**Floor-mounted six-axis handling arm, 400 kg**

**Who needs it and why**
- Foundries and pallet plants lift castings, engine blocks and full layers by hoist. They want one arm that picks, turns and sets them down.

**Goals**
- Payload 400 kg, with its centre of gravity up to 150 mm in front of the tool flange and 150 mm off its axis.
- Reach 2,542 mm, from the swing axis to the wrist centre.
- Swing of at least 270° in all.
- Speed: three main axes 85°/s, wrist 90°/s, tool spin 140°/s, or better.
- Repeatability ±1 mm with full load.
- The load stays up when the power fails.

**Limits**
- Arm at most 2,500 kg, so that the plant's 3 t truck can place it.
- Base with its sockets within 1.2 × 1.0 m of floor.

**Duty and surroundings**
- Two shifts, a lift about every 20 s.
- Dust and splashed water, 0 to 40 °C.

**Must fit**
- Tool side: ISO 9409-1, bolt circle 200 mm, eleven M16, one 16 mm dowel hole, 125 mm pilot.
- Floor: M24 anchors.
- Supply: 200 V three-phase from a separate control cabinet, which holds the drives.
- Gripper: one 19-core signal cable and one 10 mm air hose, carried from the base to the upper arm.

**Business**
- 300 a year.
- Build cost at most €45,000 without the cabinet.
- We build heavy machines in small series. There is no money for dies or moulds that need thousands of parts to pay back. Two fitters assemble each arm with a crane and a press.

**Design reasoning**

**1. What 400 kg asks of each axis**

The load weighs 400 × 9.81 = 3,924 N. The flange lies 280 mm beyond the wrist centre.
- Wrist bend and roll: 3,924 × √(0.43² + 0.15²) = 1,790 N m, plus under 100 for the wrist's own parts.
- Tool spin: 3,924 × 0.15 = 590 N m.
- Elbow: the load is 1.75 m away with the forearm level, so 6.9 kN m before any iron is counted.

**2. Keeping the forearm's moment off the lower arm**

The lower arm is 1,050 mm long and leans up to 61° forward. The wrist centre lies 1,320 ahead of the elbow and 250 above it. With the shoulder 280 ahead of the swing axis, reach is 280 + 1,050 sin 61° + √(1,320² + 250²) = 2,542 mm.

A plain serial arm has a drive at the elbow. Its shoulder then carries the load's whole overhang: 3,924 × (0.92 + 1.75) = 10.5 kN m from the load alone. The elbow's motor and reducer add nearly 90 kg up there.

I choose a parallel link. Both drives sit on the shoulder line. One swings the arm; the other turns a 560 mm crank, and a rod joins that to the forearm's tail. The arm's drive now sees 3,924 × 0.92 = 3.6 kN m from the load, and the crank's drive takes the rest. The price is a limit: crank and arm must stay 30° to 155° apart, because a flat parallelogram cannot hold the forearm.

**3. Springs for the arm, iron for the crank**

With forearm, wrist and arm included, and the load's centre at its full offsets, I estimate 8.6 kN m on the arm's drive and 9.0 on the crank's. A 5.5 kW motor gives 35 N m × 190 × 0.85 = 5.65 kN m continuously, so both axes need help.
- **Arm:** two spring cylinders pull between turret and elbow. At 61° they give 2 × 9.0 kN × 0.253 m = 4.6 kN m, which leaves 4.0. A weight on a 0.7 m tail would need about 760 kg for the same help, and the arm would pass 2.8 t.
- **Crank:** a cast-iron counterweight takes about 3.8 kN m and leaves 5.2.

Each cylinder holds two nested springs, of 15 and 11 mm wire. The outer one alone would work at 672 × 9.0/5.9 = 1,025 MPa; as a pair it stays at 672. They are wound opposite ways.

The cost aim settles the drives: swing, arm and crank share one motor type, and arm and crank share one reducer type.

**4. A swing axis with the cables in its middle**

An outside cable loop would be dragged round the base over 300° of swing. So the swing reducer is hollow, with a fixed 90 mm bore tube through it. The motor stands 165 mm to one side and drives through 22 and 88 teeth, then 47:1. Total ratio is 188, which gives 3,200/188 × 6 = 102°/s. The gear pair comes before the reducer, so its play is divided by 47 at the turret.

At full reach I estimate 5,300 kg m². The reducer's 12.2 kN m brings that to 95°/s in about 0.7 s.

**5. A slim wrist with its motors behind the elbow**

Three 10 kg motors at the wrist would add 400 N m to the crank's drive. They sit behind the elbow instead and drive three concentric shafts through the forearm.
- Roll and bend: 47/19 × 81 = 200:1, so 13 × 200 × 0.8 = 2,080 N m. The wrist is limited to 1,960.
- Tool spin: 47/24 × 57 = 112:1, so 1,160 N m, limited to 820.

The innermost shaft is a 25 × 20 tube. Its front end carries a hardened spline that slides into the wrist's own shaft, so the wrist can be bolted on first and the shafts pushed in afterwards.

**6. Links as hollow castings**

Welded boxes need jigs and many hours for each arm. At 300 a year a foundry pattern pays back and a die does not, so the cost aim favours sand castings in ductile iron.
- Lower arm: 264 mm wide below the fork, 15 mm walls, with a 25 mm fork floor that carries the twist.
- Forearm: 182 mm tube with a 10 mm wall. Load and wrist bend it by 7.5 kN m at the rear, so 7.5 × 10⁶/220,000 = 34 MPa.
- Rod: at 155° it carries 9.0/(0.56 × sin 155°) = 38 kN. That is 10 MPa in its 68 × 60 section and about 14 beside the bores of its eyes. The section is there for stiffness, since its stretch moves the flange.
- Foot: 850 mm square with eight M24 anchors. Both shoulder drives at peak give 28.4 kN m. When the arm points over a corner, two anchors hold that over about 1 m, or 14 kN each.

**7. Pivots without play, and end stops**

Elbow and rod ends turn on opposed taper roller bearings on ground 42CrMo4 pins. Shims set the preload. Each rod pin carries its own preload through a sleeve on its far end, so the bearings' thrust does not spread the cheeks. Lip seals and end covers are there against dust, but the outer seals are type A and still need a dust lip.

Seven urethane buffers and two pads stand just past the controller's limits on the three main axes; the wrist has none. Every motor has a spring-applied brake.

**8. Cables that twist instead of dragging**

The harness lies in a free half turn under the base's deck, rises through the tube and follows a mast to the shoulder axis. It climbs inside the lower arm and crosses the elbow on its axis, so its length hardly changes. At least 890 mm hangs loose at the swing: 150°/0.89 m = 170° a metre, for cables rated 360. Signal cable and air hose end at a guard on the forearm's tail.

**Making**
- **Castings:** sand-cast, with 1 to 1.5° of draft and cores for the hollows. The paired seats of shoulder, elbow and rod are honed in line.
- **Gears and splined parts:** 16MnCr5, hobbed or splined, case-hardened and ground. The hob needs run-out room beside a hub.
- **Pins, cartridge, tool flange:** turned; bearing seats ground.
- **Drive shafts:** cut from tube and ground only at their ends.
- **Balancers:** honed S355 tubes, turned covers, chromed rods, coiled springs that are shot-peened and preset.
- **Plates, harness brackets, shims:** laser- or plasma-cut, bent or milled where needed.
- **Bought:** motors, reducers, mitre gears, bearings, seals, buffers, connectors.

**Assembly**
1. Screw the swing reducer into the turret, lower both on the base, and fit tube, swing motor and mast.
2. Join crank and lower arm on their bearing and lower them between the cheeks. Add reducers, brackets and motors.
3. Pin the rod to the crank; bolt on the counterweight.
4. Hoist elbow casing and forearm into the fork, and pin them to arm and rod.
5. Bolt on the bench-built wrist, then slide in the three shafts with their idler gears, and fit the motor plate and the motors.
6. Close the balancers in the press. A split collar on each rod holds them at pin distance.
7. Draw in the harness, fill grease, set the zeros with pins.

**Service:** shoulder and wrist motors come off from outside with their pinions. Each takes its axis's only brake with it, so the service instructions call for load and tool to come off first, and for lower arm, forearm, wrist and counterweight to be slung from the crane or propped. The swing motor stands under the mast and between the cheeks, so harness and mast come out first; its way out past the arm is to be tested.

**Check against the brief**
- Payload and its offsets: met by static torque on spin, 590 of 820 N m, and arm, 4.0 of 5.65 kN m. Not shown on wrist, 1,890 of 1,960 N m, and crank, 5.2 of 5.65 kN m: both rest on estimates and need sums from the final masses. The tilting moments on the swing, roll and bend reducers, about 3.5 kN m on roll, are to be confirmed with the supplier.
- Reach: met, 2,542 mm.
- Swing: met, 300° of at least 270°.
- Speeds: by ratio 95, 100 and 160°/s, against 85, 90 and 140. Not shown with full load: at 85°/s the crank takes 5.2 × 1.48/0.85 = 9.1 kW from a 5.5 kW motor, so the motors' torque at speed must be checked, or larger ones chosen; cycle time and motor heat to be tested.
- Repeatability: to be tested. One minute of arc at the swing is already 0.74 mm at full reach, so the play of all six axes must first be added up.
- Load held without power: brakes on all axes, of a torque not yet specified. The crank's must hold 5,200/190 = 27 N m, the wrist's 1,890/200 = 9.5; to be tested.
- Mass: met, 2,200 of 2,500 kg.
- Floor: met, 1,010 × 852 mm with sockets, of 1,200 × 1,000.
- Two-shift life, dust, water, 0 to 40 °C: to be tested, after the life of reducers, bearings and springs is worked out for a lift every 20 s.
- Tool flange, anchors, supply, gripper lines: met, with eleven M16, one 16 mm hole and a 125 mm pilot on 200 mm; eight M24 holes; 200 V motors; 19 cores and a 10 mm hose.
- Cost: not costed; the parts must be priced against €45,000 before release. Shared drives, castings and plain cut sheet serve it.
- Small series: met, sand castings need patterns but no dies; assembly by two fitters to be tried.

**Weak spots that stay open**
- The forearm reaches its full 113° down only with the arm 53° or more forward.
- The wrist's 1,960 N m is an allowed moment, not a continuous running torque.
- The reducers' sizes lie between catalogue frames, so the supplier must adapt them; his answer isn't in yet.
- The counterweight sweeps about 1.2 m behind the swing axis and needs a guarded cell, which the buyer has yet to confirm.

**End stops still too weak for a full-speed run-in**

The pads and buffers hold only a slow overrun, while the swing alone brings ½ × 5,300 × 1.66² = 7.3 kJ at full speed. So the need to halt each main axis from full speed with 400 kg is missed. For each of them the energy, the stops' travel and the force on the castings and anchors behind them have still to be worked out; before release, stops and castings must be sized for these and tested. The model doesn't have this yet: it still shows the weak stops and the castings not sized for such a halt. After any such run-in, the service instructions call for the stops to be renewed and the castings inspected.

design.py (build123d, millimetres) builds the pieces and their assembly, and ends with product, the parts list, where each made piece names the folder of its shop programs. Its other words: bodies: what moves as one, the first standing still; joins: how the copies of a body hold; joints: a tree, each at 0 in the pose drawn; loops: pins that close a linkage; couples: gears, screws, belts and cables; springs: their two ends; cables: drawn only; order: each copy with the way it comes from, and how far; show: about six seconds of the product at work; stands: false if it is held, hung or bolted down; mounted: what a wall, door or bench holds; yearly: how many are made in a year; spec: the ratings, loads, sizes and flows of such a product; drives: what moves each axis; tools: tool points with their payload. Part 1 of 5:

FILE: design.py
"""Six-axis handling arm with a parallel link: 400 kg, reach 2,542."""

import contextlib
import functools
import math

from build123d import *


# ---------------------------------------------------------------- axes and pose
SHOULDER_X, SHOULDER_Z = 280, 900
ARM_LENGTH = 1050
ELBOW_RISE = 250
FOREARM_LENGTH = 1320
FLANGE_X = 280
CRANK_RADIUS = 560
LEAN, PITCH = 24, 2.5
# Where the stops are met, a little past the controller's limits: swing, arm forward and back, and the least angle between arm and crank
SWING_END, FORWARD_END, BACK_END, FOLDED = 152, 62.5, -57, 29


def polar(r, angle, centre=(0, 0)):
    return (centre[0] + r * math.cos(math.radians(angle)), centre[1] + r * math.sin(math.radians(angle)))


def ring(r, count, start=0, centre=(0, 0)):
    return [polar(r, start + 360 * k / count, centre) for k in range(count)]


def grid(us, vs):
    return [(u, v) for u in us for v in vs]


def leaning(place):
    """A seat on a wall that has draft from the middle plane."""
    return place * Rot(-math.copysign(DRAW, place.position.Y), 0, 0)


def clusters(r, count, spread):
    """So many screws in each gap between the three spur gears of a reducer."""
    return [polar(r, gap + spread * (k - (count - 1) / 2)) for gap in (60, 180, 300) for k in range(count)]


# ISO metric screws: pitch, clearance hole, head, socket
METRIC = {3: (0.5, 3.4, 5.5, 2.5), 4: (0.7, 4.5, 7, 3), 5: (0.8, 5.5, 8.5, 4), 6: (1, 6.6, 10, 5), 8: (1.25, 9, 13, 6), 10: (1.5, 11, 16, 8),
          12: (1.75, 13.5, 18, 10), 16: (2, 17.5, 24, 14), 20: (2.5, 22, 30, 17), 24: (3, 26, 36, 19)}
LEAD_IN, EDGE_BREAK = 0.8, 0.3
SNUG, PILOT = 0.04, 0.2  # clearance of a turned fit, and of a large pilot in its milled seat
FINE, SLIDE = 0.03, 0.02  # clearance of a reducer's pilot in its honed seat, and of the ring of a bearing that isn't pressed
TIGHT, LIGHT = 0.02, 0.012  # interference of a bearing's one pressed ring, large and small
PUSH = 0.01  # clearance of a ground pin in the cone of its taper roller bearing; it has twice that in its honed seat
DRAFT, DRAW = 1.5, 1  # of short walls, and of the castings that are parted on their middle plane
SLOPE = math.tan(math.radians(DRAW))
SHIM = 1  # under the flange of each pin, and in each rod sleeve; chosen at assembly to preload the taper roller bearings and to line up the rod
POINT = 0.3  # of a drill, in diameters
TOOLING = 9  # holes by which a casting is screwed to the table
ZERO_PIN = 8  # each axis is set to zero by a pin, or a gauge with two pins, in reamed holes of its two links
# The second of two dowels, or one beside a pilot, is a diamond pin. It takes up clearance x d / (2 x land) of error in their distance: 0.06, 0.16 and 0.1 each way
DIAMOND_PINS = {(6, 24): (10, 0.03, 1.5, 0.03), (8, 28): (13, 0.035, 1.5, 0.06), (12, 40): (20, 0.04, 3, 0.05)}  # by diameter and length: the round shank's length and interference (u6 in H7), the head's land and its clearance
BUFFER, BUFFER_STUD = (80, 40), (12, 25)
KEY, BIG_KEY = (6, 6, 20, 3.5), (10, 8, 32, 5)  # DIN 6885: width, height, length, depth in the shaft
MOTOR_KEY = (8, 7, 25, 4)
PORT, GREASE_TUBE = (20, 1.5), 16  # the thread of the large plugs and grease fittings, and their tube

# Bearings and seals: bore, outside, width
CRANK_BEARING, WIDE_BEARING, TUBE_BEARING, QUILL_BEARING = (150, 225, 35), (80, 100, 10), (60, 78, 10), (55, 72, 9)
GEAR_BEARING, PILOT_BEARING, IDLER_BEARING, EYE_BEARING = (30, 55, 13), (30, 47, 9), (20, 42, 12), (40, 80, 18)
ELBOW_BEARING, ROD_BEARING = (70, 125, 26.25), (40, 80, 19.75)
# Taper roller bearings 30214 and 30208: widths of cone and cup, their corners, and the least radius and the angle of the cup's raceway
ROLLERS = {ELBOW_BEARING: (24, 21, 2, 1.5, 51.6, 16), ROD_BEARING: (18, 16, 1.5, 1.5, 32.3, 14)}
TUBE_SEAL, INPUT_SEAL, ELBOW_SEAL, ROD_SEAL, WRIST_SEAL = (100, 120, 12), (50, 72, 8), (90, 125, 12), (50, 80, 8), (80, 100, 10)
BEND_SEAL, BORE_SEAL, QUILL_SEAL, SPINDLE_SEAL = (90, 110, 8), (60, 72, 8), (55, 75, 8), (30, 47, 7)
END_COVER = (110, 8)
END_PLAY = 0.1  # of a gear between its two bearings
CRANK_FLOAT, CRANK_ROOM = 0.06, 1  # the crank bearing's outer ring floats in a G7 seat, clear of its floor, so that it doesn't fight the two reducers' main bearings

# ---------------------------------------------------------------- base
FOOT, FOOT_CORNER, FOOT_TOP = 850, 80, 35
PEDESTAL_R, PEDESTAL_TOP, BASE_WALL = 416, 270, 16
WELL_R, DECK_UNDER, DECK_TOP = 272, 92, 125
BOX_X, BOX_Y, BOX_TOP = -545, 200, 300
ANCHORS = [(sx * x, sy * y) for sx, sy in grid((1, -1), (1, -1)) for x, y in ((320, 385), (385, 320))]  # for M24
BASE_DRAINS = ring(225, 6, 30)
SWING_STOP = (335, 392, 370)  # from and to which radius its two faces lie flat against the pads, and its top
SWING_ZERO = (-320, 0)
EARTH_ANGLE = 210
EARTH_AT = polar(105, EARTH_ANGLE)  # the earth screw under the deck
SUMP, SUMP_DRAIN, ELBOW_DROP = (220, 5), (0, 98), 30  # old grease gathers under the swing reducer, and leaves by a tube to a plug in the left flank
FLANK_IN, DRAIN_AT = PEDESTAL_R - BASE_WALL + 4, (SUMP_DRAIN[0], DECK_UNDER - ELBOW_DROP)
HOLDER, HOLDER_SCREWS = (30, 30, 45, 82, 3), grid((-17,), (-25, 25))  # a harness holder's foot, step, tongue, width and sheet
TIE_AT, TIE, BUNDLE_WIDTH = 28, (7.6, 1.6), 68  # its cable tie, with width and thickness
# The harness lies in layers: wrist power with the user's lines, encoders, main power. Their middles from the holder, and the depth of two and of three layers
LAYERS, BRANCH, TRUNK = (6.7, 16.9, 31.1), 20.6, 41.8
BRANCH_Y = -34  # where the wrist's branch passes through the arm's hub
MAST_X, MAST_KNEE, MAST_FOOT, MAST_LENGTH, MAST_THICK = -75, (-10, 555), 45, 240, 6
MAST_SCREWS = grid((MAST_X - 30,), (BRANCH_Y - 20, BRANCH_Y + 20))
USER_LINE, USER_THREAD = 10, 20  # the gripper's air hose and signal cable, and their fittings M20 x 1.5
SWING_LOOP, RISER_BEND = (85, 95), 60  # under the deck the harness lies in a free half turn: its centre's x and its radius; and the inside radius on which it rises
BASE_HOLDER, TAIL_HOLDER, TAIL_LOOP = (-110, -2 * SWING_LOOP[1]), (-250, 0), (-394, 65)
PANEL_Z, PANEL, PANEL_THICK, GASKET_THICK = 155, (380, 270), 3, 2
PANEL_WINDOW = (330, 220)
PANEL_SCREWS = [p for p in grid((-178, -60, 60, 178), (-123, 0, 123)) if p[1] or abs(p[0]) > PANEL_WINDOW[0] / 2]
BOARD_CELLS, CELL_PEGS = grid((-4,), (22, 0, -22)), ((-10.425, 0), (-27.375, 0))  # the plus ends of three CR123A holders, and their pegs
# The two rectangular connectors, size 24 B, stand upright at the plate's sides, so that their hoods' levers swing freely up and down
INLETS, INLET_WINDOW, INLET_DEPTH, INLET_SCREWS = grid((-140, 140), (-25,)), (35, 112), 20, grid((-16, 16), (-65, 65))
POWER_INLETS, POWER_INLET, POWER_INLET_SCREWS = [(42, -70), (0, 4), (-42, -70)], (52, 64), grid((-26, 26), (-26, 26))  # one for each main motor: its hole and its square flange
USER_INLETS = {"Signal socket": (80, 88), "Air coupling": (-80, 88)}
BOARD, BOARD_AT, BOARD_PLUG, BOARD_SCREWS, STANDOFF = (110, 70, 1.6), (0, 72), (40, 0), grid((-50, 50), (-30, 30)), (4.2, 10)

# ---------------------------------------------------------------- swing drive
SWING_CARRIER, SWING_SPIGOT, SWING_FLANGE = 360, 440, 520
SWING_OUTPUT_SCREWS, SWING_CASE_SCREWS = ring(150, 12, 15), ring(240, 16, 11.25)
SWING_MODULE, CENTRE_TEETH, SWING_PINION_TEETH, SWING_RATIO = 3, 88, 22, 47
SWING_MOTOR_X = SWING_MODULE * (CENTRE_TEETH + SWING_PINION_TEETH) / 2
CENTRE_GEAR_Z, CENTRE_GEAR_SCREWS = 290, ring(74, 6)
SWING_GREASE_WAYS = ring(95, 3, 60)  # through the cycloid stage, down to the sump
CABLE_TUBE_SCREWS, TUBE_COLLAR, TUBE_NIP = ring(68, 4, 45), (116, 4), 0.2  # the collar stands so far proud of its recess, so that the flange clamps it
TUBE_RING, TUBE_RING_SEAT = (100, 3), (104.7, 4)  # the O-ring over the collar, squeezed by 22 per cent, and its seat
MAIN_PLUG, WRIST_PLUG, SIGNAL_PLUG = (56, 66, 52, 21), (40, 52, 40, 13), (22, 40, 30, 7)  # diameter, height, length of the outlet, cable
MAIN_MOTOR = dict(square=180, pilot=114.3, screws=ring(100, 4, 45), bolt=12, plate=18, body=190, cap=(110, 50), shaft=(35, 58), step=5, tap=10, key=BIG_KEY, key_at=31, sockets=(-128, -233), plugs=(MAIN_PLUG, SIGNAL_PLUG))
WRIST_MOTOR = dict(square=130, pilot=110, screws=ring(72.5, 4, 45), bolt=8, plate=14, body=135, cap=(96, 40), shaft=(24, 40), step=4, tap=8, key=MOTOR_KEY, key_at=22, sockets=(-60, -168), plugs=(WRIST_PLUG, SIGNAL_PLUG))
SOCKET_HEIGHT = 12

# ---------------------------------------------------------------- turret
SKIRT_Z, DISC_R, DISC_UNDER, DISC_TOP, ROOF_UNDER, ROOF, ROOF_TOP = 250, 340, 286, 340, 322, 344, 350
TURRET_WALL = 18
# height, rear, front, half width, corner radius
TURRET_ROWS = [(330, -300, 306, 290, 282), (385, -297, 289, 254, 238), (440, -286, 292, 248, 224), (510, -238, 328, 240, 162), (590, -158, 408, 240, 92), (665, -106, 490, 240, 46)]
CHEEK_IN, CHEEK_OUT, CHEEK_FACE, CHEEK_R = 140, 238, 245, 205
ANCHOR_RISE, LUG_FACE = 262, 206  # the balancers' lower pins
EYE_BOLTS = [(263, 190, 18), (-312, 195, 83)]  # from the shoulder: x, y to each side, seat
EYE_SEATS = [leaning(Pos(u, side * y, top)) for u, y, top in EYE_BOLTS for side in (-1, 1)]
# The buffers, each from its seat toward what it meets: on the turret, seen from the shoulder, and on the arm's back
BACK_PAD, GAP_FLOOR = (-82, -92, 285), 476
FORWARD_STOPS = [Rot(0, FORWARD_END, 0) * Pos(159 + BUFFER[1], y, 255) * Rot(0, -90, 0) for y in (-70, 70)]
BACK_STOP = Rot(0, BACK_END, 0) * Pos(BACK_PAD) * Rot(0, 90, 0) * Pos(0, 0, -BUFFER[1])
UP_STOPS = [Pos(-515, y, GAP_FLOOR - SHOULDER_Z) for y in (-58, 58)]  # met with the forearm 32 degrees up
LINK_STOP_Y = 55
LINK_STOPS = [leaning(Pos(-157, y, 560) * Rot(0, -75, 0) * Pos(0, 0, -BUFFER[1])) for y in (-LINK_STOP_Y, LINK_STOP_Y)]  # met by the crank as the link folds, and by the elbow's tail at 156 degrees
ARM_ZERO, CRANK_ZERO = (45, 215), (-305, 0)  # from the shoulder, with the arm upright and the crank level
DOG_HALF, DOG_PAD_AT, DOG_PAD = 78, (363, 343), (46, 54, 28)
GLANDS, GLAND_FACE = {"Cable gland": (32, (224, 610)), "Encoder gland": (16, (235, 661))}, 250  # thread and place
TURRET_PLUG, PLUG_BOSS = (-32, 538), (-242, -214)  # the swing gear's grease goes in here, and on through a tube; the boss's outer and inner face
TURRET_DISC_HOLES = [polar(320, a) for a in (90, 120, 160, 200, 240, 270)]
ROOF_INLET, ROOF_VENT = grid((-120,), (-110, 110))

# ---------------------------------------------------------------- shoulder drives
OUTPUT_Y, SHOULDER_CARRIER, SHOULDER_SPIGOT, SHOULDER_FLANGE, SHOULDER_RATIO = 128, 250, 290, 370, 190
SHOULDER_CASE_SCREWS, SHOULDER_OUTPUT_SCREWS = ring(168, 16, 11.25), clusters(108, 4, 14)
INPUT_TIP, INPUT_ROOM, INPUT_SCREW_SEAT = 60, 3, 86  # from the output face: the input gear's tip, its room in the carrier, and the seat of the screw that draws it on the motor's shaft
SEALING_WASHER = (16, 10.7, 1.5)  # under that screw, so that no grease gets past the lip seal: outside, bore, thickness
BRACKET_R, BRACKET_RIM, BRACKET_HEIGHT, BRACKET_PORTS = 185, 24, 70, ring(119, 4)

# ---------------------------------------------------------------- lower arm, crank, counterweight, rod
ARM_HALF, ARM_WALL, HUB_R, HUB_FACE = 132, 15, 170, 136
FORK_IN, FORK_OUT, FORK_FACE = 100, 147, 152
CRANK_SIDE = 50  # the arm's face toward the crank
ELBOW_PIN_SCREWS, ELBOW_PIN_JACKS = ring(62, 8, 22.5), ring(62, 2)
ARM_SIDE_HOLES = grid((5, 100), (450, 700))
CRANK_RING_R, CRANK_RING_BORE, CRANK_RING_END = 128, 208, 5  # the ring that holds the crank bearing, and its face inside the hub
HUB_SLOT, HUB_SLOT_CORNER = (165, 312), 25  # between these angles the hub's rim is open to the harness
HUB_FILLET, RECESS_ROOT = 10, 125  # inside the hub; up to that height the wedge between the crank's recess and the front wall is filled
FORK_FLOOR, FORK_WALL = 922, 25  # the floor between the cheeks carries the arm's twist
FORK_HOLE, FORK_HOLE_AT = 110, Pos(50, 0, FORK_FLOOR) * Rot(0, -25, 0)  # in it the harness sways as the elbow turns
ARM_HOLDERS = [(-60, BRANCH_Y, 405, -1), (-68, 0, 675, 1)]  # harness holders on the arm's back: the pad's face, y, z, and the way along the arm that the tongue points
CLEVIS_IN, CLEVIS_FACE, ROD_PIN_SCREWS, ROD_PIN_JACKS = 42, 78, ring(35, 4, 45), ring(35, 2)
SHELF_TOP, SHELF_UNDER, WEIGHT_SCREWS = 40, -20, grid((-715, -815), (-146, 146))
ROD_SWEEP = [(-480, -35), (-578, -35), (-1460, 395), (-480, 395)]  # what the rod needs of crank and counterweight
SHELF_HOLES = grid((-715, -770, -825), (-92, 92))
WEIGHT_FRONT, WEIGHT_REAR, WEIGHT_TOP, WEIGHT_UNDER, WEIGHT_WALL = -868, -1420, 354, -44, 40
HORN_IN, HORN_OUT, HORN_FRONT = 104, 148, -535  # the horns pass between the balancers
WEIGHT_HOLES = grid((-980, -1320), (-140, 140))
WEIGHT_SLINGS, WEIGHT_DOWELS = grid((-1060,), (-140, 140)), grid((-765,), (-146, 146))  # threads for two eye bolts over its centre of gravity
HORN_TOP, HORN_SLINGS = 222, grid((-595,), (-126, 126))  # two more keep it level; screws close these in service
HORN_SPOT, HORN_SEAT = 36, HORN_TOP - 2  # their spot faces take the collar of an eye bolt DIN 580 M16
ROD_EYE_R, ROD_HALF, ROD_HOLES = 60, 38, grid((0,), (95, ARM_LENGTH - 95))
ROD_PIN_HEAD = [(ROD_SEAL[0], CLEVIS_FACE + SHIM), (90, CLEVIS_FACE + 10, 2)]  # shank and flange, alike on pin and sleeve
ROD_PIN_SHOULDER = 9 + ROD_BEARING[2]  # where they bear on the two cones
ROD_PAD = (56, 22, 855, 925)  # on its front: height, half width, from and to

# ---------------------------------------------------------------- balancers
BALANCER_Y, BALANCER_D, BALANCER_WALL, BALANCER_TOP, BALANCER_TUBE = 242, 180, 15, 190, 492
BALANCER_BORE, BALANCER_PILOT = 150.4, 150.2  # honed; what runs or sits in it
BALANCER_SCREWS, EYE_R, EYE_FACE, EYE_CAP_SCREWS = ring(82.5, 8, 22.5), 52, 20, ring(46, 4, 45)
BALANCER_ROD, ROD_EYE_NECK, ROD_BUSH = (40, 500), 70, (40, 44, 40)
PISTON_TOP, PISTON_LAND, PISTON_SOCKET = 18, 6, 5  # over the springs' seat: the piston's top, the guide ring's shoulder and the rod's end
# The springs are wound opposite ways, shot-peened and preset, and fitted with half their full force: from upright to 61 degrees (460 to 297 long)
# the outer works from 343 to 672 MPa and the inner from 347 to 661, where such wire endures a range of about 400. Wire, outside, active coils, free length
SPRINGS = {"outer": (15, 146, 13, 630), "inner": (11, 106, 19, 640)}
SPRING_GUIDE, BALANCER_VENT = (80, 70, 270), (55, 0)  # a tube in the inner spring keeps it from buckling: outside, bore, length
ELBOW_AT = polar(ARM_LENGTH, 90 + LEAN)
BALANCER_SPAN = math.hypot(ELBOW_AT[0], ELBOW_AT[1] - ANCHOR_RISE)
BALANCER_LEAN = math.degrees(math.atan2(-ELBOW_AT[0], ELBOW_AT[1] - ANCHOR_RISE))
PISTON_Z = -BALANCER_SPAN + ROD_EYE_NECK + 6 + BALANCER_ROD[1] - PISTON_SOCKET  # its underside
SPRING_LENGTH = PISTON_Z + BALANCER_TOP + BALANCER_TUBE - 5

# ---------------------------------------------------------------- upper arm
LUG_HALF, LUG_R, TAIL_TOP = 96, 100, 76
LUG_PORTS, LUG_FRONT = grid((-80, -53, 53, 80), (0,)), 104  # grease goes in on one side of each elbow bearing and out on the other
CASE_REAR, CASE_FLOOR, CASE_FRONT, CASE_WALL, NOSE_X, PLATE_THICK = -36, 56, 78, 16, 145, 20
CASE_FILLET, CASE_BLEND = 8, 60  # the gear room's floor takes the forearm's moment: the fillet round it, and the blends of the wall over the lug
WEB_FRONT = 80  # of the wall that bears the roll wheel and its seal
# Each wrist motor drives its wheel through an idler, so that the gears are small and run at 6.6 to 7.5 m/s in their semi-fluid grease
WRIST_MODULE, WHEEL_TEETH, IDLER_TEETH, GEAR_WIDTH, MOTOR_RADIUS, PINION_HUB, PINION_HOLE = 2, 47, 57, 16, 177, 38, 60
PINION_TEETH, IDLER_SIDE = {"roll": 19, "bend": 19, "twist": 24}, {"roll": -1, "bend": 1, "twist": -1}
WRIST_DRIVES = {"roll": (146, 34), "bend": (198, 2), "twist": (-15, -30)}  # the motor's bearing from +y, and the rear face of its gears
WRIST_MOTORS = {name: polar(MOTOR_RADIUS, angle) for name, (angle, _) in WRIST_DRIVES.items()}
IDLER_RADIUS, IDLER_REACH = WRIST_MODULE * (WHEEL_TEETH + IDLER_TEETH) / 2, {name: WRIST_MODULE * (teeth + IDLER_TEETH) / 2 for name, teeth in PINION_TEETH.items()}
IDLER_ANGLES = {name: angle + IDLER_SIDE[name] * math.degrees(math.acos((IDLER_RADIUS**2 + MOTOR_RADIUS**2 - IDLER_REACH[name]**2) / (2 * IDLER_RADIUS * MOTOR_RADIUS))) for name, (angle, _) in WRIST_DRIVES.items()}
IDLERS = {name: polar(IDLER_RADIUS, angle) for name, angle in IDLER_ANGLES.items()}
LONG_PINIONS, PINION_TIP = ("roll", "bend"), CASE_FLOOR + IDLER_BEARING[2] - CASE_REAR + PLATE_THICK  # their tips run in the gear case's floor
PLATE_SCREWS = [(-247, 0), (-150, 176), (-150, -142), *[polar(140, a) for a in (50, 90, 270)], (200, 42), (312, -42), (200, -126)]
PLATE_DOWELS = [(-247, 60), (312, -10)]
CASE_PORTS = [(-105, 150), (-210, -100), (265, -10), (265, -80)]
GUARD, GUARD_SCREWS, GUARD_THICK = (-592, -345, 48, 150), [(-500, 62), (-375, 62)], 3  # rear, front, lower edge, top
USER_OUTLET = (-396, 124)
FOREARM_R, FOREARM_RIM, FOREARM_END, FOREARM_REAR_SCREWS, ROLL_CASE_SCREWS = 91, 143, 925, ring(105, 12, 15), ring(125, 12, 15)
FOREARM_BOSSES, BOSS_TOP = {"+Y": (125, 420), "-Y": (305, 490)}, 103  # above and below, for the clamps of the gripper's lines
QUILL_SOCKET, SPINDLE_SOCKET = (215, 245), (141, 190)  # floor and mouth, behind the wrist's centre
SHAFTS = {"roll": (65, 53, 60, 908), "bend": (40, 28, 28, FOREARM_LENGTH - QUILL_SOCKET[0])}  # outside, bore, from, to along the forearm
SHAFT_KEY_IN, END_FLOAT = 14, 0.8  # from each end to the middle of its key; play at the front end
SHAFT_SEAT, SHAFT_CHAMFER, SHAFT_SKIM, FUNNEL = 32, 1, 0.5, 2.5  # a ground end's length and lead-in, how much smaller than the stock its hub is bored, and the mouth of a front hub
WHEEL_SEAT, WHEEL_WEB = 28, 4  # in a wheel: the shaft's seat, and the shoulder between it and the seal
# The twist shaft is a tube that spans the forearm freely: it would whirl at 3,000 rpm, twice its top speed, and sags 0.12 in a gap of 1.5
STUB_COLLAR = (191, 195)  # behind the wrist's centre
TWIST_TUBE, TUBE_SEAT, CROSS_PIN = (25, 20, 25, FOREARM_LENGTH - STUB_COLLAR[1]), (20.4, 30), (6, 16)  # the tube as in SHAFTS; the seat of the spigot in each end; its pin, and how far in that is
SPLINE, SPLINE_SPAN, SPLINE_BORE, HOB_ROOM = (1, 18), (146, 166), 16.2, 12  # module and teeth; behind the wrist's centre; the socket's tips; the neck behind the teeth
SPLINE_LAND, SPLINE_RING, RING_GROOVE, GREASE_WAY = 22, (18, 2), (18.8, 182, 2.65), (8, 12)  # an O-ring keeps the wrist's grease in the spline: its bore, its size, its groove's floor, start and width
ROLL_WEB, ROLL_PORT_Z = (28, 46), 19  # from the forearm's end: the web that keeps the roll reducer's grease in, and its two ports
WRIST_RATIO = {"roll": 81, "bend": 81, "twist": 57}

# ---------------------------------------------------------------- wrist
WRIST_REAR, ROLL_CARRIER, ROLL_OUTPUT_SCREWS = -318, 160, clusters(66, 3, 20)
ROLL_LENGTH = FOREARM_LENGTH + WRIST_REAR + 6 - FOREARM_END
BEND_CARRIER, TWIST_CARRIER = (140, 78), (110, 68)  # diameter and length
BEND_SPIGOT, BEND_SEAT_Y, BEND_FAR_Y, BEND_CASE_SCREWS, BEND_OUTPUT_SCREWS = 170, -70, 72, ring(100, 12, 15), ring(56, 12, 15)
CUP_R, CUP_RIM, CUP_FACE, COVER_R, COVER_SCREWS = 138, -98, -172, 100, ring(88, 6, 30)
# Five M16 on an arc join cheek and housing: at 93 kN each their friction holds 3,600 N m, against 2,200 there at the axis's peak torque
TONGUE_FACE, TONGUE_SCREWS, TONGUE_DOWELS, PAD_REAR = -134, [polar(158, 15.5 * k) for k in range(-2, 3)], grid((130,), (-58, 58)), 116
POCKET_FLOOR, PRESS_BOSS, PRESS_WAY = -26, -39, 28  # a plugged hole behind the third small mitre gear admits the mandrel that presses it on, or its shaft out
TWIST_MODULE, TWIST_TEETH = 2.5, 50
TWIST_X = TWIST_MODULE * TWIST_TEETH
TRAIN_IN, TRAIN_TEETH, TRAIN_FACE, TRAIN_R, TRAIN_PORT = 88, 104, 124, 80, (TWIST_X / 2, 45)
TRAIN_SCREWS = [polar(TRAIN_R - 6, a) for a in (90, 150, 210, 270)] + [polar(TRAIN_R - 6, a, (TWIST_X, 0)) for a in (90, 30, -30, -90)]
TRAIN_DOWELS = grid((TWIST_X / 2,), (6 - TRAIN_R, TRAIN_R - 6))
TRAIN_JACKS = grid((6 - TRAIN_R, TWIST_X + TRAIN_R - 6), (0,))  # threads that lift the cover off its dowels
TWIST_SEAT_X, TWIST_CASE_SCREWS, TWIST_OUTPUT_SCREWS = 180, ring(83, 12, 15), ring(40, 12, 15)
TOOL_D, TOOL_PILOT, TOOL_HOLES = 250, 125, ring(100, 12, 90)  # ISO 9409-1, circle of 200: eleven M16 and a dowel of 16
TOOL_RECESS, TOOL_HUB = 22, 160  # 12 of the recess is free for the tool's spigot, over the heads of the flange's own screws
TOOL_DOWEL = (24, 0)  # clocks the flange on its reducer
SPIGOT_END, SLEEVE_Y = 46, (BEND_FAR_Y - 10, BEND_FAR_Y + 1)  # the bend housing's spigot, and the seal's track on it
MITRE_MODULE, MITRE_FACE, SMALL_MITRE, LARGE_MITRE = 3, 13, 20, 28
MITRE_BORE, MITRE_FLOOR, MITRE_KEY, MITRE_END, MITRE_WHEEL_END = 20, 22, 36, 50, 62  # from the apex
QUILL_HEAD, QUILL_REAR, SPINDLE_REAR = (65, 90), 190, 120  # behind the wrist's centre: the mitre pinion's seat and its end, and the rear bearings
CARTRIDGE_SEAT = (90, 86)
BACKLASH = 0.04  # off each gear's teeth, which are ground: 0.08 in a mesh, and with the spline 0.9 minutes of arc at the tool flange

# ---------------------------------------------------------------- features
WAYS = {"+X": (1, 0, 0), "-X": (-1, 0, 0), "+Y": (0, 1, 0), "-Y": (0, -1, 0), "+Z": (0, 0, 1), "-Z": (0, 0, -1)}
SIDES = (("-Y", -1), ("+Y", 1))
CUTS = []  # the machined features of the pieces built so far, for their programs


def site(way, level=0, spot=(0, 0)):
    """The plane that looks that way at that level; spot gives its other two coordinates in the order x, y, z."""
    origin = list(spot)
    origin.insert("XYZ".index(way[1]), level)
    return Plane(tuple(origin), x_dir=(0, 1, 0) if way[1] == "X" else (1, 0, 0), z_dir=WAYS[way])


def shifted(spots, by):
    return [(u + by[0], v + by[1]) for u, v in spots]


def around(spots, centres):
    return [spot for centre in centres for spot in shifted(spots, centre)]


def side_view(frame, *spots):
    """Where spots (x, z) of a frame that is turned about y lie."""
    return [(p.X, p.Z) for p in ((frame * Pos(x, 0, z)).position for x, z in spots)]


def spun(rows, plane=Plane.XY, edge=0):
    """A solid of revolution through rows of (radius, height), its outer corners rounded by edge."""
    with BuildPart() as solid:
        with BuildSketch(Plane.XZ) as profile:
            Polygon(*rows, align=None)
            if edge:
                fillet([v for v in profile.vertices() if v.X > 1], edge)
        revolve(axis=Axis.Z)
    return solid.part.moved(plane.location)


def barrel(axis, r, start, end, spot=(0, 0), edge=0):
    low, high = sorted((start, end))
    return spun([(0, low), (r, low), (r, high), (0, high)], site("+" + axis, 0, spot), edge)


def outline(points, plane=Plane.XZ):
    """A face through points (u, v) or (u, v, corner radius)."""
    with BuildSketch() as face:
        Polygon(*[p[:2] for p in points], align=None)
        for u, v, r in (p for p in points if len(p) == 3):
            fillet(face.vertices().sort_by_distance((u, v, 0))[0], r)
    return face.sketch.face().moved(plane.location)


def slab(points, y0, y1, edge=0):
    """A side outline (x, z) between two levels of y, its rims rounded by edge."""
    with BuildPart() as solid:
        extrude(outline(points, Plane.XZ.offset(-min(y0, y1))), amount=abs(y1 - y0), dir=(0, 1, 0))
        if edge:
            rims = solid.edges().group_by(Axis.Y)
            fillet(rims[0] + rims[-1], edge)
    return solid.part


def drawn(points, start, end, edge=0, at=0, axis="Y", angle=DRAW):
    """A cast outline between two levels along the pull, its far rims rounded by edge. Its walls have draft from the parting at 0, and its sizes hold so far from there as at says."""
    halves = []
    for way, side in (("-" + axis, -1), ("+" + axis, 1)):
        pull, (near, far) = site(way, side * at), sorted(max(side * level, 0) for level in (start, end))
        if far > near:
            with BuildPart() as half:
                extrude(outline(points, Plane.XZ.offset(-side * near) if axis == "Y" else Plane.XY.offset(side * near)), amount=far - near, dir=pull.z_dir)
                draft(half.faces().sort_by(Axis(pull.origin, pull.z_dir))[1:-1], pull, angle)
                if edge:
                    fillet(half.edges().group_by(Axis(pull.origin, pull.z_dir))[-1], edge)
            halves.append(half.part)
    return halves[0] + halves[1:] if halves[1:] else halves[0]


def oblong(u0, u1, v0, v1, corner=0):
    return [(u, v, corner)[:3 if corner else 2] for u, v in ((u0, v0), (u1, v0), (u1, v1), (u0, v1))]


def boss(axis, r, root, face, spot=(0, 0), edge=0):
    """A cast cone that has that radius at its face."""
    return spun([(0, root), (r + abs(face - root) * math.tan(math.radians(DRAFT)), root), (r, face), (0, face)], site("+" + axis, 0, spot), edge)


def block(x0, x1, y0, y1, z0, z1, edge=0):
    with BuildPart() as solid:
        with Locations(((x0 + x1) / 2, (y0 + y1) / 2, (z0 + z1) / 2)):
            Box(abs(x1 - x0), abs(y1 - y0), abs(z1 - z0))
        if edge:
            fillet(solid.edges(), edge)
    return solid.part


def tower(rows, ruled=False, parted=False):
    """A loft through level, rounded rectangles: (z, rear, front, half width, corner radius). If it is parted at y = 0, its rear and front have twice the draft from there, as they may slope."""
    with BuildPart() as solid:
        for z, rear, front, half, corner in rows:
            ridge, off = (half - corner) * SLOPE, (half + corner) * SLOPE
            with BuildSketch(Plane.XY.offset(z)):
                if parted:
                    add(outline([(rear - ridge, 0), (rear + off, -half, corner), (front - off, -half, corner), (front + ridge, 0), (front - off, half, corner), (rear + off, half, corner)], Plane.XY))
                else:
                    with Locations(((rear + front) / 2, 0)):
                        RectangleRounded(front - rear, 2 * half, corner)
        loft(ruled=ruled)
    return solid.part


def cut(kind, way, level, spots, rows, frame=Location(), **sizes):
    CUTS.append(dict(kind=kind, way=way, level=level, spots=list(spots), frame=frame, **sizes))
    if rows:
        tool = spun([(0, 0), *rows, (0, rows[-1][1])] if rows[-1][0] else [(0, 0), *rows])
        add([tool.moved(frame * site(way, level, spot).location) for spot in spots], mode=Mode.SUBTRACT)


def faced(way, level):
    """The pads that look that way at that level are machined flat."""
    cut("face", way, level, [], None)


def seat(way, level, d, depth, spots=((0, 0),), through=False):
    """A bore with a lead-in and a square shoulder."""
    cut("seat", way, level, spots, [(d / 2 + LEAD_IN, 0), (d / 2, -LEAD_IN), (d / 2, -depth - through)], d=d, depth=depth, through=through)


def spigot(way, level, d, height, shoulder, spot=(0, 0)):
    """A machined pilot whose end lies at that level, on a shoulder of that diameter."""
    cut("spigot", way, level, [spot], None, d=d, depth=height, shoulder=shoulder)
    rim = [(d / 2 - LEAD_IN, 0), (d / 2 + 1, 0), (d / 2 + 1, -LEAD_IN - 1)]
    add(spun(rim, site(way, level, spot)), mode=Mode.SUBTRACT)


def drilled(way, level, spots, d, depth, ream=False):
    cut("ream" if ream else "drill", way, level, spots, [(d / 2, 0), (d / 2, -depth), (0, -depth - POINT * d)], d=d, depth=depth)


def cleared(way, level, spots, m, depth):
    drilled(way, level, spots, METRIC[m][1], depth + 1)


def sunk(way, level, spots, d, depth):
    cut("sink", way, level, spots, [(d / 2, 0), (d / 2, -depth)], d=d, depth=depth)


def countersunk(way, level, spots, d):
    """Breaks the mouths of holes of that diameter."""
    cut("countersink", way, level, spots, [(d / 2 + LEAD_IN, 0), (0, -d / 2 - LEAD_IN)], d=d + 2 * LEAD_IN, depth=d / 2)


def tap_drill(m, pitch):
    return round(m - pitch + 0.01, 1) if m - pitch < 13 else round(2 * (m - pitch)) / 2


def tapped(way, level, spots, m, depth, pitch=None, bottom=None, frame=Location()):
    pitch = pitch or METRIC[m][0]
    core, bottom = tap_drill(m, pitch), bottom or depth + 2 * pitch
    cut("tap", way, level, spots, [(m / 2, 0), (m / 2, -depth), (core / 2, -depth), (core / 2, -bottom), (0, -bottom - POINT * core)], frame, d=m, depth=depth, pitch=pitch, core=core, bottom=bottom)


def grease_ports(way, level, spots, wall):
    tapped(way, level, spots, 10, wall + 3, pitch=1)


def large_port(way, level, spot, depth, wall=None):
    tapped(way, level, [spot], PORT[0], depth, pitch=PORT[1], bottom=wall)


def buffer_holes(places):
    for place in places:
        tapped("+Z", 0, [(0, 0)], BUFFER_STUD[0], BUFFER_STUD[1] + 6, frame=place)


def zero_hole(way, level, spot, depth):
    drilled(way, level, [spot], ZERO_PIN, depth, ream=True)


def stepped(steps, start, lead):
    """The outline (radius, height) of steps (diameter, up to height, bevel), with its outer corners broken; lead is negative in a bore."""
    rows, sign = [], math.copysign(1, lead)
    for k, (d, end, *bevel) in enumerate(steps):
        top = bevel[0] * sign if bevel else lead
        low, high = (k + way in (-1, len(steps)) or sign * (d - steps[k + way][0]) > 2.5 * abs(lead) for way in (-1, 1))
        rows += [(d / 2 - lead, start), (d / 2, start + abs(lead))] if low and d else [(d / 2, start)]
        rows += [(d / 2, end - abs(top)), (d / 2 - top, end)] if high and d else [(d / 2, end)]
        start = end
    return rows


def turned(outside, inside=None, start=0, lead=0.5):
    """A round piece along z from start: steps (diameter, up to height) outside and in the bore."""
    outer, inner = stepped(outside, start, lead), stepped(inside or [(0, outside[-1][1])], start, -lead)
    CUTS.append(dict(kind="turn", outside=outside, inside=inside or [], start=start, outer=outer, inner=inner))
    add(spun(outer + inner[::-1]))


def necked(d, neck, start, end):
    """Room for the hob to run out, between a hub and the teeth; it begins with a slope of 1 in 2."""
    CUTS.append(dict(kind="neck", d=d, neck=neck, start=start, end=end))
    add(spun([(d / 2, start), (d / 2 + 1, start), (d / 2 + 1, end), (neck / 2, end), (neck / 2, start + d - neck)]), mode=Mode.SUBTRACT)


def grooved(d, start, end, face, inside=False):
    """A groove whose floor has the diameter d, in a face of that diameter."""
    CUTS.append(dict(kind="groove", d=d, start=start, end=end, face=face, inside=inside))
    add(sleeve(d, 0, start, end) if inside else sleeve(face + 1, d, start, end), mode=Mode.SUBTRACT)


def flank(module, teeth, cone=1, backlash=BACKLASH, spans=4):
    """An involute flank from root to tip: (height over the pitch circle, half the tooth's angle); cone stretches it for a bevel gear."""
    r, pressure = module * teeth * cone / 2, math.radians(20)
    base, involute = r * math.cos(pressure), lambda a: math.tan(a) - a
    half = lambda q: cone * ((math.pi / 2 - backlash / module) / (teeth * cone) + involute(pressure) - involute(math.acos(min(1, base / q))))
    root, tip = r - 1.25 * module, r + module
    foot = max(base, root)
    return [(q - r, math.degrees(half(q))) for q in [root] * (foot > root) + [foot + (tip - foot) * (k / spans) ** 1.3 for k in range(spans + 1)]]


def toothed(module, teeth, start, end):
    """Cuts spur teeth into the blank between two heights; a tooth lies on +x. Where the involute is tightly curved, a flank takes two arcs."""
    CUTS.append(dict(kind="hob", module=module, teeth=teeth, start=start, end=end))
    spans = 4 if teeth < 30 else 2
    r, side, edges = module * teeth / 2, flank(module, teeth, spans=spans), []
    for k in range(teeth):
        rising, falling, following = ([(*polar(r + h, 360 * n / teeth + way * a), start) for h, a in side] for n, way in ((k, -1), (k, 1), (k + 1, -1)))
        for points in (rising, falling):
            edges += [Edge.make_three_point_arc(*points[n:n + 3]) for n in range(len(points) - spans - 1, len(points) - 1, 2)] + [Edge.make_line(*points[:2]) for _ in points[spans + 1:]]
        edges += [Edge.make_line(rising[-1], falling[-1]), Edge.make_line(falling[0], following[0])]
    rim = Wire.make_circle(r + 2 * module, Plane.XY.offset(start))
    add(Solid.extrude(Face(rim, [Wire(edges)]), (0, 0, end - start)), mode=Mode.SUBTRACT)


def splined(module, teeth, start, end):
    """Broaches a bore for such teeth, with room over their tips."""
    r, side = module * teeth / 2, flank(module, teeth, backlash=0)
    side.append((1.2 * module, side[-1][1] / 2))
    points = [polar(r + h, 360 * k / teeth + a) for k in range(teeth) for h, a in [(h, -a) for h, a in side] + side[::-1]]
    CUTS.append(dict(kind="spline", outline=points, start=start, end=end))
    add(Solid.extrude(outline(points, Plane.XY.offset(start)), (0, 0, end - start)), mode=Mode.SUBTRACT)


def cross_hole(d, z):
    drilled("+X", d / 2, [(0, z)], CROSS_PIN[0], d + 2, ream=True)


def keyway(d, key, start, end):
    """The keyway of a hub, on +x."""
    width, height, _, sunk_in = key
    CUTS.append(dict(kind="keyway", w=width, to=d / 2 + height - sunk_in + 0.3, start=start, end=end))
    add(block(0, CUTS[-1]["to"], -width / 2, width / 2, start, end), mode=Mode.SUBTRACT)


def blind_keyway(d, key, mouth, floor, outside):
    """It runs out in a cross hole at the bore's floor."""
    end = floor + math.copysign(key[0] / 2 + 0.5, mouth - floor)
    drilled("+X", outside / 2, [(0, end)], key[0] + 1, (outside - d) / 2 + 2)
    keyway(d, key, *sorted((mouth, end)))


def keyseat(d, key, middle):
    """The closed seat of a key in a shaft, on +x."""
    width, height, length, sunk_in = key
    CUTS.append(dict(kind="keyseat", d=d, w=width, length=length, depth=sunk_in, middle=middle))
    add(make_key(key).moved(key_place(d, key, middle)), mode=Mode.SUBTRACT)


def key_place(d, key, middle):
    return Location(Plane((d / 2 - key[3], 0, middle), x_dir=(0, 0, 1), z_dir=(1, 0, 0)))


# ---------------------------------------------------------------- base
def drafted(z, rear, front, half, corner, top):
    slope = (top - z) * math.tan(math.radians(DRAFT))
    return [(z, rear, front, half, corner), (top, rear + slope, front - slope, half - slope, corner)]


@functools.cache
def base_skin():
    half, lean = FOOT / 2, PEDESTAL_TOP * math.tan(math.radians(DRAFT))
    with BuildPart() as base:
        add(tower(drafted(0, -half, half, half, FOOT_CORNER, FOOT_TOP) + [(92, -400, 400, 400, 290)], ruled=True))
        for angle in range(45, 360, 90):  # recesses for the anchors
            loft([outline(ring(r, 6, angle + 30, polar(566, angle)), Plane.XY.offset(z)) for r, z in ((140, FOOT_TOP), (165, 100))], mode=Mode.SUBTRACT)
        with BuildSketch(Plane.XZ):
            add(outline([(0, 0), (PEDESTAL_R, 0), (PEDESTAL_R - lean, PEDESTAL_TOP, 12), (374, PEDESTAL_TOP), (372, PEDESTAL_TOP + 12), (0, PEDESTAL_TOP + 12)], Plane.XY))
        revolve(axis=Axis.Z)
        for rows in (drafted(0, -215, 120, half + 1, 14, PEDESTAL_TOP - 3), drafted(0, BOX_X - 20, -300, BOX_Y + 8, 14, PEDESTAL_TOP - 2), drafted(0, BOX_X - 21, -396, BOX_Y + 9, 14, BOX_TOP)):
            flank_block = tower(rows)
            add(flank_block.fillet(8, flank_block.edges().group_by(Axis.Z)[-1]))
        add(block(BOX_X - 50, BOX_X, -300, 300, -1, 400), mode=Mode.SUBTRACT)
        *radii, top = SWING_STOP
        flat = [polar(DOG_HALF + DOG_PAD[2] - 2, SWING_END + 90, polar(r, SWING_END)) for r in radii]
        extrude(outline([(x, y, 6) for x, y in flat] + [(x, -y, 6) for x, y in flat[::-1]], Plane.XY.offset(PEDESTAL_TOP - 10)), amount=top - PEDESTAL_TOP + 10, taper=DRAFT)
    return base.part


@functools.cache
def base_casting():
    inner, roof = PEDESTAL_R - BASE_WALL - 4, PEDESTAL_TOP - BASE_WALL
    with BuildPart() as base:
        add(base_skin())
        well = [(0, DECK_TOP + 6), (196, DECK_TOP + 6), (204, DECK_TOP - 6), (WELL_R, DECK_TOP - 6, 10), (WELL_R, 300), (0, 300)]
        under = [(0, -1), (inner + 3, -1), (inner - 3, roof, 10), (WELL_R + BASE_WALL, roof, 10), (WELL_R + BASE_WALL, DECK_UNDER + 6, 20), (180, DECK_UNDER + 6), (174, DECK_UNDER), (0, DECK_UNDER)]
        for room in (well, under):
            revolve(outline(room), axis=Axis.Z, mode=Mode.SUBTRACT)
        for _, side in SIDES:
            add(block(-197, 102, side * 300, side * FLANK_IN, -20, roof - 5, 10), mode=Mode.SUBTRACT)
        add(tower([(z, -inner - 1, inner + 1, inner + 1, 230) for z in (-1, 22)]), mode=Mode.SUBTRACT)
        add(block(BOX_X + 18, -330, -BOX_Y + 18, BOX_Y - 18, -20, roof - 2, 10), mode=Mode.SUBTRACT)
        add(block(BOX_X + 18.5, -420, -BOX_Y + 19, BOX_Y - 19, 100, BOX_TOP - BASE_WALL, 10), mode=Mode.SUBTRACT)
        with BuildSketch(site("+X", BOX_X - 1, (0, PANEL_Z))):
            RectangleRounded(*PANEL_WINDOW, 12)
        extrude(amount=40, mode=Mode.SUBTRACT)
    return base.part


def make_base():
    with BuildPart() as base:
        add(base_casting())
        faced("-Z", 0)
        faced("-Z", DECK_UNDER)
        faced("+Z", DECK_TOP + 6)
        seat("+Z", DECK_TOP + 6, SWING_CARRIER + PILOT, 6)
        seat("+Z", DECK_TOP, *SUMP)
        seat("-Z", DECK_UNDER, TUBE_COLLAR[0] + 1, TUBE_COLLAR[1] - TUBE_NIP)
        collar, floor = DECK_UNDER + TUBE_COLLAR[1] - TUBE_NIP, DECK_TOP - SUMP[1]
        seat("-Z", collar, *TUBE_RING_SEAT)
        seat("-Z", collar + TUBE_RING_SEAT[1], TUBE_SEAL[0] + 0.1, floor - collar - TUBE_RING_SEAT[1], through=True)
        large_port("-Z", DECK_UNDER, SUMP_DRAIN, 14, floor - DECK_UNDER + 1)
        large_port("+Y", FOOT / 2, DRAIN_AT, FOOT / 2 - FLANK_IN + 3)
        zero_hole("+Z", PEDESTAL_TOP + 12, SWING_ZERO, 16)
        drilled("+Z", DECK_TOP - 6, BASE_DRAINS, TOOLING, 24)
        drilled("-Z", 0, ANCHORS, 25, FOOT_TOP + 1)
        countersunk("+Z", FOOT_TOP, ANCHORS, 25)
        cleared("+Z", DECK_TOP, SWING_OUTPUT_SCREWS, 16, DECK_TOP - DECK_UNDER)
        tapped("-Z", DECK_UNDER, CABLE_TUBE_SCREWS, 6, 14)
        tapped("-Z", DECK_UNDER, [EARTH_AT], 8, 16)
        tapped("-Z", DECK_UNDER + 6, shifted(HOLDER_SCREWS, BASE_HOLDER), 6, 12)
        tapped("-X", BOX_X, shifted(PANEL_SCREWS, (0, PANEL_Z)), 6, 13)
    return base.part


# ---------------------------------------------------------------- turret, parted at y = 0
def turret_towers(wall=0):
    """The waist and the chin, or the hollows that walls of that thickness leave in them."""
    (z, rear, *sizes), rise = TURRET_ROWS[-1], 150 - 1.4 * wall
    chin = [TURRET_ROWS[-1], (z + rise, rear + 0.53 * rise, *sizes)]
    return [tower([(h, rear + 1.1 * wall, front - 1.15 * wall, half - wall, corner - wall) for h, rear, front, half, corner in rows], parted=True) for rows in (TURRET_ROWS, chin)]

@functools.cache
def turret_casting():
    w, x, z = TURRET_WALL, SHOULDER_X, SHOULDER_Z
    cheek = [(x - 331, z - 200), (x + 206, z - 200), (x + 206, z + 10, 20), (x - 120, z + 80, 60), (x - 345, z + 80, 16), (x - 345, z + 10, 30), (x - 305, z - 120, 60)]
    tray = [(x - 312, z - 210), (x + 186, z - 210), (x + 186, z - 8, 10), (x - 122, z + 60, 40), (x - 270, z + 60, 10), (x - 282, z - 120, 60)]
    nose = [(x + 200, z - 112), (x + 340, z - 112, 25), (x + 368, z - 50, 30), (x + 368, z + 15, 35), (x + 200, z + 15)]
    with BuildPart() as turret:
        add(turret_towers())
        add(drawn(cheek, -CHEEK_OUT, CHEEK_OUT, 10, CHEEK_IN))
        add(drawn(nose, -220, 220, 10, CHEEK_IN))
        waist, chin = turret_towers(w)
        add([waist - block(-400, 400, -400, 400, 300, ROOF), chin, drawn(tray, -CHEEK_OUT + w, CHEEK_OUT - w, at=CHEEK_IN)], mode=Mode.SUBTRACT)
        for way, side in SIDES:
            add(block(x + 212, x + 344, side * 163, side * 203, z - 92, z - 4, 8) + block(x + 226, x + 325, side * 164, side * 202, z - 130, z - 60, 8), mode=Mode.SUBTRACT)
            add(spun([(0, 152), (CHEEK_R - 13, 152), (CHEEK_R + 1.5, 166), (CHEEK_R, CHEEK_FACE - 5), (CHEEK_R - 5, CHEEK_FACE), (0, CHEEK_FACE)], site(way, 0, (x, z))))
            add(drawn([(x - 85, z + 165), (x + 85, z + 165), *[(x + u, z + ANCHOR_RISE + 42, 36) for u in (36, -36)]], side * (CHEEK_IN + 7), side * (LUG_FACE - 5), 6, LUG_FACE))
            add(boss("Y", 32, side * (LUG_FACE - 10), side * LUG_FACE, (x, z + ANCHOR_RISE)))
            add([boss("Y", m / 2 + 9, side * 210, side * GLAND_FACE, spot) for m, spot in GLANDS.values()])
            for u, y, top in EYE_BOLTS:
                add(drawn(oblong(x + u - 28, x + u + 28, z + top - 62, z + top, 3), side * (CHEEK_IN + 1), side * (y + 24), at=y))
        # the gap in which arm and crank swing
        rear, seat_ends = x + UP_STOPS[0].position.X, shifted(side_view(FORWARD_STOPS[0], (-48, 0), (120, 0)), (x, z))
        add(drawn([(rear - 42, GAP_FLOOR + 5), (rear - 42, GAP_FLOOR - 44), (rear + 10, GAP_FLOOR - 44), (rear + 42, GAP_FLOOR - 24), (rear + 42, GAP_FLOOR + 5)], -128, 128, at=100))
        add(slab([(-300, GAP_FLOOR), (-190, GAP_FLOOR), (60, 650), (x + 140, z - 150), (x + 200, z - 102), *seat_ends, (seat_ends[1][0], 1300), (-300, 1300)], -CHEEK_IN, CHEEK_IN), mode=Mode.SUBTRACT)
        add(slab(shifted([*side_view(BACK_STOP, (41, 0), (-41, 0)), (-341, 10), (-322, -45), (-290, -45)], (x, z)), -CHEEK_IN - 20, BACK_PAD[1] + BUFFER[0] / 2))
        add(boss("Y", 18, *PLUG_BOSS[::-1], TURRET_PLUG))
        rim = [(0, DISC_TOP), (0, ROOF_UNDER), (212, ROOF_UNDER, 10), (212, SKIRT_Z), (SWING_FLANGE / 2 + 2, SKIRT_Z), (SWING_FLANGE / 2 + 2, DISC_UNDER + 11), (SWING_FLANGE / 2 + 5, DISC_UNDER + 14), (DISC_R - 20, DISC_UNDER + 14), (DISC_R - 16, DISC_UNDER), (DISC_R, DISC_UNDER),
               (DISC_R, DISC_TOP - 1.5, 8), (DISC_R - 70, DISC_TOP + 2), (DISC_R - 72, DISC_TOP)]
        revolve(outline(rim), axis=Axis.Z)
        add(drawn([(DISC_R - 14, 306), (DISC_R + 50, 306, 6), (DISC_R + 50, 378, 10), (DISC_R - 14, 378, 10), (DISC_R - 44, DISC_TOP - 4)], -DOG_HALF, DOG_HALF, at=DOG_HALF))
        add(barrel("Z", 60, ROOF_UNDER - 14, ROOF_UNDER, (SWING_MOTOR_X, 0)), mode=Mode.SUBTRACT)
        add(tower([(h, SWING_MOTOR_X - 92, SWING_MOTOR_X + 92, 92, 24) for h in (DISC_TOP, ROOF_TOP)]))
    return turret.part


def make_turret():
    axis, motor = (SHOULDER_X, SHOULDER_Z), (SWING_MOTOR_X, 0)
    with BuildPart() as turret:
        add(turret_casting())
        faced("-Z", SKIRT_Z)
        seat("-Z", SKIRT_Z, SWING_SPIGOT + PILOT, 18)
        seat("-Z", ROOF_UNDER, TUBE_SEAL[1], TUBE_SEAL[2])
        seat("-Z", ROOF_UNDER + TUBE_SEAL[2], 108, ROOF - TUBE_SEAL[2] - ROOF_UNDER, through=True)
        faced("+Z", ROOF_TOP)
        seat("+Z", ROOF_TOP, MAIN_MOTOR["pilot"] + PILOT / 2, ROOF_TOP - ROOF_UNDER, [motor], through=True)
        drilled("+Z", DISC_TOP, TURRET_DISC_HOLES, TOOLING, 58)
        tapped("-Z", SKIRT_Z, SWING_CASE_SCREWS, 12, 24)
        tapped("+Z", ROOF_TOP, shifted(MAIN_MOTOR["screws"], motor), 12, 20)
        grease_ports("+Z", ROOF, [ROOF_VENT], ROOF - ROOF_UNDER)
        large_port("+Z", ROOF, ROOF_INLET, 14, ROOF - ROOF_UNDER + 1)
        large_port("-Y", PLUG_BOSS[0], TURRET_PLUG, PLUG_BOSS[1] - PLUG_BOSS[0] + 3)
        tapped("+Z", ROOF, MAST_SCREWS, 8, 16)
        buffer_holes([Pos(SHOULDER_X, 0, SHOULDER_Z) * place for place in (*FORWARD_STOPS, BACK_STOP, *UP_STOPS)])
        zero_hole("+Z", DISC_TOP, SWING_ZERO, 58)
        zero_hole("-Y", 5 - LUG_FACE, *shifted([ARM_ZERO], axis), LUG_FACE - CHEEK_IN - 10)
        drilled("+Y", CHEEK_OUT, shifted([CRANK_ZERO], axis), 2 * ZERO_PIN, CHEEK_OUT - CHEEK_IN - 40)
        zero_hole("+Y", CHEEK_IN + 40, *shifted([CRANK_ZERO], axis), 42)
        for way, side in SIDES:
            faced(way, side * CHEEK_FACE)
            faced(way, side * LUG_FACE)
            seat(way, side * CHEEK_FACE, SHOULDER_FLANGE + 1, 40, [axis])
            seat(way, side * (CHEEK_FACE - 40), SHOULDER_SPIGOT + FINE, CHEEK_FACE - 40 - CHEEK_IN, [axis], through=True)
            seat(way, side * LUG_FACE, 40, LUG_FACE - CHEEK_IN - 7, [(SHOULDER_X, SHOULDER_Z + ANCHOR_RISE)], through=True)
            tapped(way, side * (CHEEK_FACE - 40), shifted(SHOULDER_CASE_SCREWS, axis), 12, 30)
            faced(way, side * GLAND_FACE)
            for m, spot in GLANDS.values():
                tapped(way, side * GLAND_FACE, [spot], m, 14, pitch=1.5, bottom=42)
            tapped(way, side * DOG_HALF, [DOG_PAD_AT], 10, 20)
        for place in EYE_SEATS:
            tapped("+Z", 0, [(0, 0)], 24, 41, frame=Pos(SHOULDER_X, 0, SHOULDER_Z) * place)
    return turret.part


@functools.cache
def bracket_casting():
    with BuildPart() as bracket:
        add(spun([(0, 0), (BRACKET_R, 0), (BRACKET_R - 1, BRACKET_RIM), (154, BRACKET_RIM), (152, BRACKET_RIM - 4), (148, BRACKET_RIM - 4), (140, 40), (0, 40)]))
        add(tower(drafted(30, -102, 102, 102, 22, BRACKET_HEIGHT)))
        add(spun([(0, 0), (136, 0), (132, 20), (88, 22), (74, 46), (0, 46)]), mode=Mode.SUBTRACT)
    return bracket.part


def make_motor_bracket():
    with BuildPart() as bracket:
        add(bracket_casting())
        faced("-Z", 0)
        seat("-Z", 0, SHOULDER_SPIGOT + PILOT, 9)
        faced("+Z", BRACKET_RIM)
        faced("+Z", BRACKET_HEIGHT)
        seat("+Z", BRACKET_HEIGHT, MAIN_MOTOR["pilot"] + PILOT / 2, 4)
        seat("+Z", BRACKET_HEIGHT - 4, INPUT_SEAL[1], 14)
        seat("+Z", BRACKET_HEIGHT - 18, 58, 6, through=True)
        grease_ports("+Z", 40, BRACKET_PORTS, 20)
        cleared("+Z", BRACKET_RIM, SHOULDER_CASE_SCREWS, 12, BRACKET_RIM)
        tapped("+Z", BRACKET_HEIGHT, MAIN_MOTOR["screws"], 12, 21)
    return bracket.part


# ---------------------------------------------------------------- lower arm: z along it, x forward; parted at y = 0
def arm_outline(inset=0):
    hub = HUB_R - inset
    return [(-hub, -hub, hub - 4), (hub + 1, -hub, hub - 4), (152 - inset, 500, 2000), (140 - inset, 953 - inset, 30 - inset), (-70 + inset, 953 - inset, 30 - inset), (-52 + inset, 280 - inset / 2, 300 + inset), (-hub, 75 - inset / 2, hub - 30)]


def crank_relief(grow=0):
    """What the crank sweeps beside the arm's hub."""
    r = 144 + grow
    return [(-300, -300), (45 + grow, -300), (45 + grow, 7 - r), (r, -0.72 * r, 130), (r, 70 + grow / 2, 70), (-160 + grow, 480 + grow), (-300, 480 + grow)]


def fork_relief(grow=0):
    """What the elbow casing and its tail sweep between the fork's cheeks."""
    return [(200, 1200), (-200, 1200), (-200, 470 - 2 * grow), (10 + grow, FORK_FLOOR - grow), (100, FORK_FLOOR - grow), (128, 948 - grow), (200, 948 - grow)]


def arm_hump(wall=0):
    """Carries the two buffers that meet the crank when the link folds, and the elbow casing's tail when it stretches."""
    seat_ends = side_view(LINK_STOPS[0], (wall / 2 - 44, -1.8 * wall), (44 - wall / 2, -1.8 * wall))
    return drawn([*seat_ends, (wall - 55, 640 - 2 * wall), (wall - 50, 440 + 2 * wall)], wall - 96, 96 - wall, at=LINK_STOP_Y)


def holder_place(x, y, z, way):
    """A harness holder lies on its pad from outside, and reaches in through a window."""
    return Plane((x - HOLDER[4], y, z), x_dir=(0, 0, way), z_dir=WAYS["+X"]).location


def fork_outline(inset=0):
    d = inset
    return [(-60 + d, 800 + 6 * d), (135 - d, 770 + 6 * d), (136 - d, 960, 60), (50, 1138 - d, 80 - d), (-90 + d, 1138 - d, 80 - d), (-90 + d, 990, 60)]


@functools.cache
def arm_skin():
    with BuildPart() as arm:
        add(drawn(arm_outline(), -ARM_HALF, ARM_HALF, 14, BUFFER[1]))
        for way, side in SIDES:
            loft([outline(fork_outline(d), Plane.XZ.offset(-side * y)) for d, y in ((-0.7, FORK_IN), (0, ARM_HALF + 1), (8, FORK_OUT))], ruled=True)
            add(boss("Y", 77, side * ARM_HALF, side * FORK_FACE, (0, ARM_LENGTH)))
        add(boss("Y", 140, -100, -HUB_FACE))
        add(arm_hump())
        x, y, z = BACK_PAD
        add(drawn(oblong(x, -48, z - 40, z + 40), y - 28, 0, at=-y - 40))
        for x, y, z, way in ARM_HOLDERS:
            add(block(x, -50, y - 41, y + 41, z, z - way * (HOLDER[0] + 2)))
    return arm.part


def arm_room(w):
    """The hollow that walls of that thickness leave."""
    with BuildPart() as room:
        add(drawn(arm_outline(w), -ARM_HALF + w, ARM_HALF - w, 6, BUFFER[1]))
        add(arm_hump(w))
        add(drawn(crank_relief(w + 2), CRANK_SIDE - 6 - w, 200, at=CRANK_SIDE, angle=-DRAW), mode=Mode.SUBTRACT)
        add(drawn(fork_relief(w), -200, 200, angle=-DRAW), mode=Mode.SUBTRACT)
        add(drawn(oblong(-200, 200, FORK_FLOOR - FORK_WALL + ARM_WALL - w, 1200), -200, 200, angle=-DRAW), mode=Mode.SUBTRACT)
    return room.part


def arm_hollow():
    """The room without the hub's bosses, filleted where the walls of the crank's recess meet the rim, and round the reducer's boss."""
    side = CRANK_SIDE - 6 - ARM_WALL
    with BuildPart() as hollow:
        add(arm_room(ARM_WALL))
        add(block(0, HUB_R, side, ARM_HALF, 0, RECESS_ROOT), mode=Mode.SUBTRACT)
        low = hollow.edges().filter_by_position(Axis.Z, -HUB_R, RECESS_ROOT + 1).filter_by(Axis.X, reverse=True)
        fillet(low.filter_by_position(Axis.Y, side - 1, FORK_IN), HUB_FILLET)
        add(boss("Y", 132, -140, -82, edge=8), mode=Mode.SUBTRACT)
        fillet(hollow.edges(Select.NEW), HUB_FILLET)
        add(boss("Y", CRANK_RING_R + 2, 60, CRANK_RING_END, edge=6), mode=Mode.SUBTRACT)
    return hollow.part


def harness_slot():
    start, end = HUB_SLOT
    with BuildPart() as slot:
        revolve(outline(oblong(HUB_R - 2 * ARM_WALL, HUB_R + ARM_WALL, BRANCH_Y - 46, BRANCH_Y + 46), Plane.XY.rotated((0, -end, 0))), axis=Axis.Y, revolution_arc=end - start)
        fillet(slot.edges().filter_by(GeomType.LINE).filter_by(Axis.Y, reverse=True), HUB_SLOT_CORNER)
    return slot.part
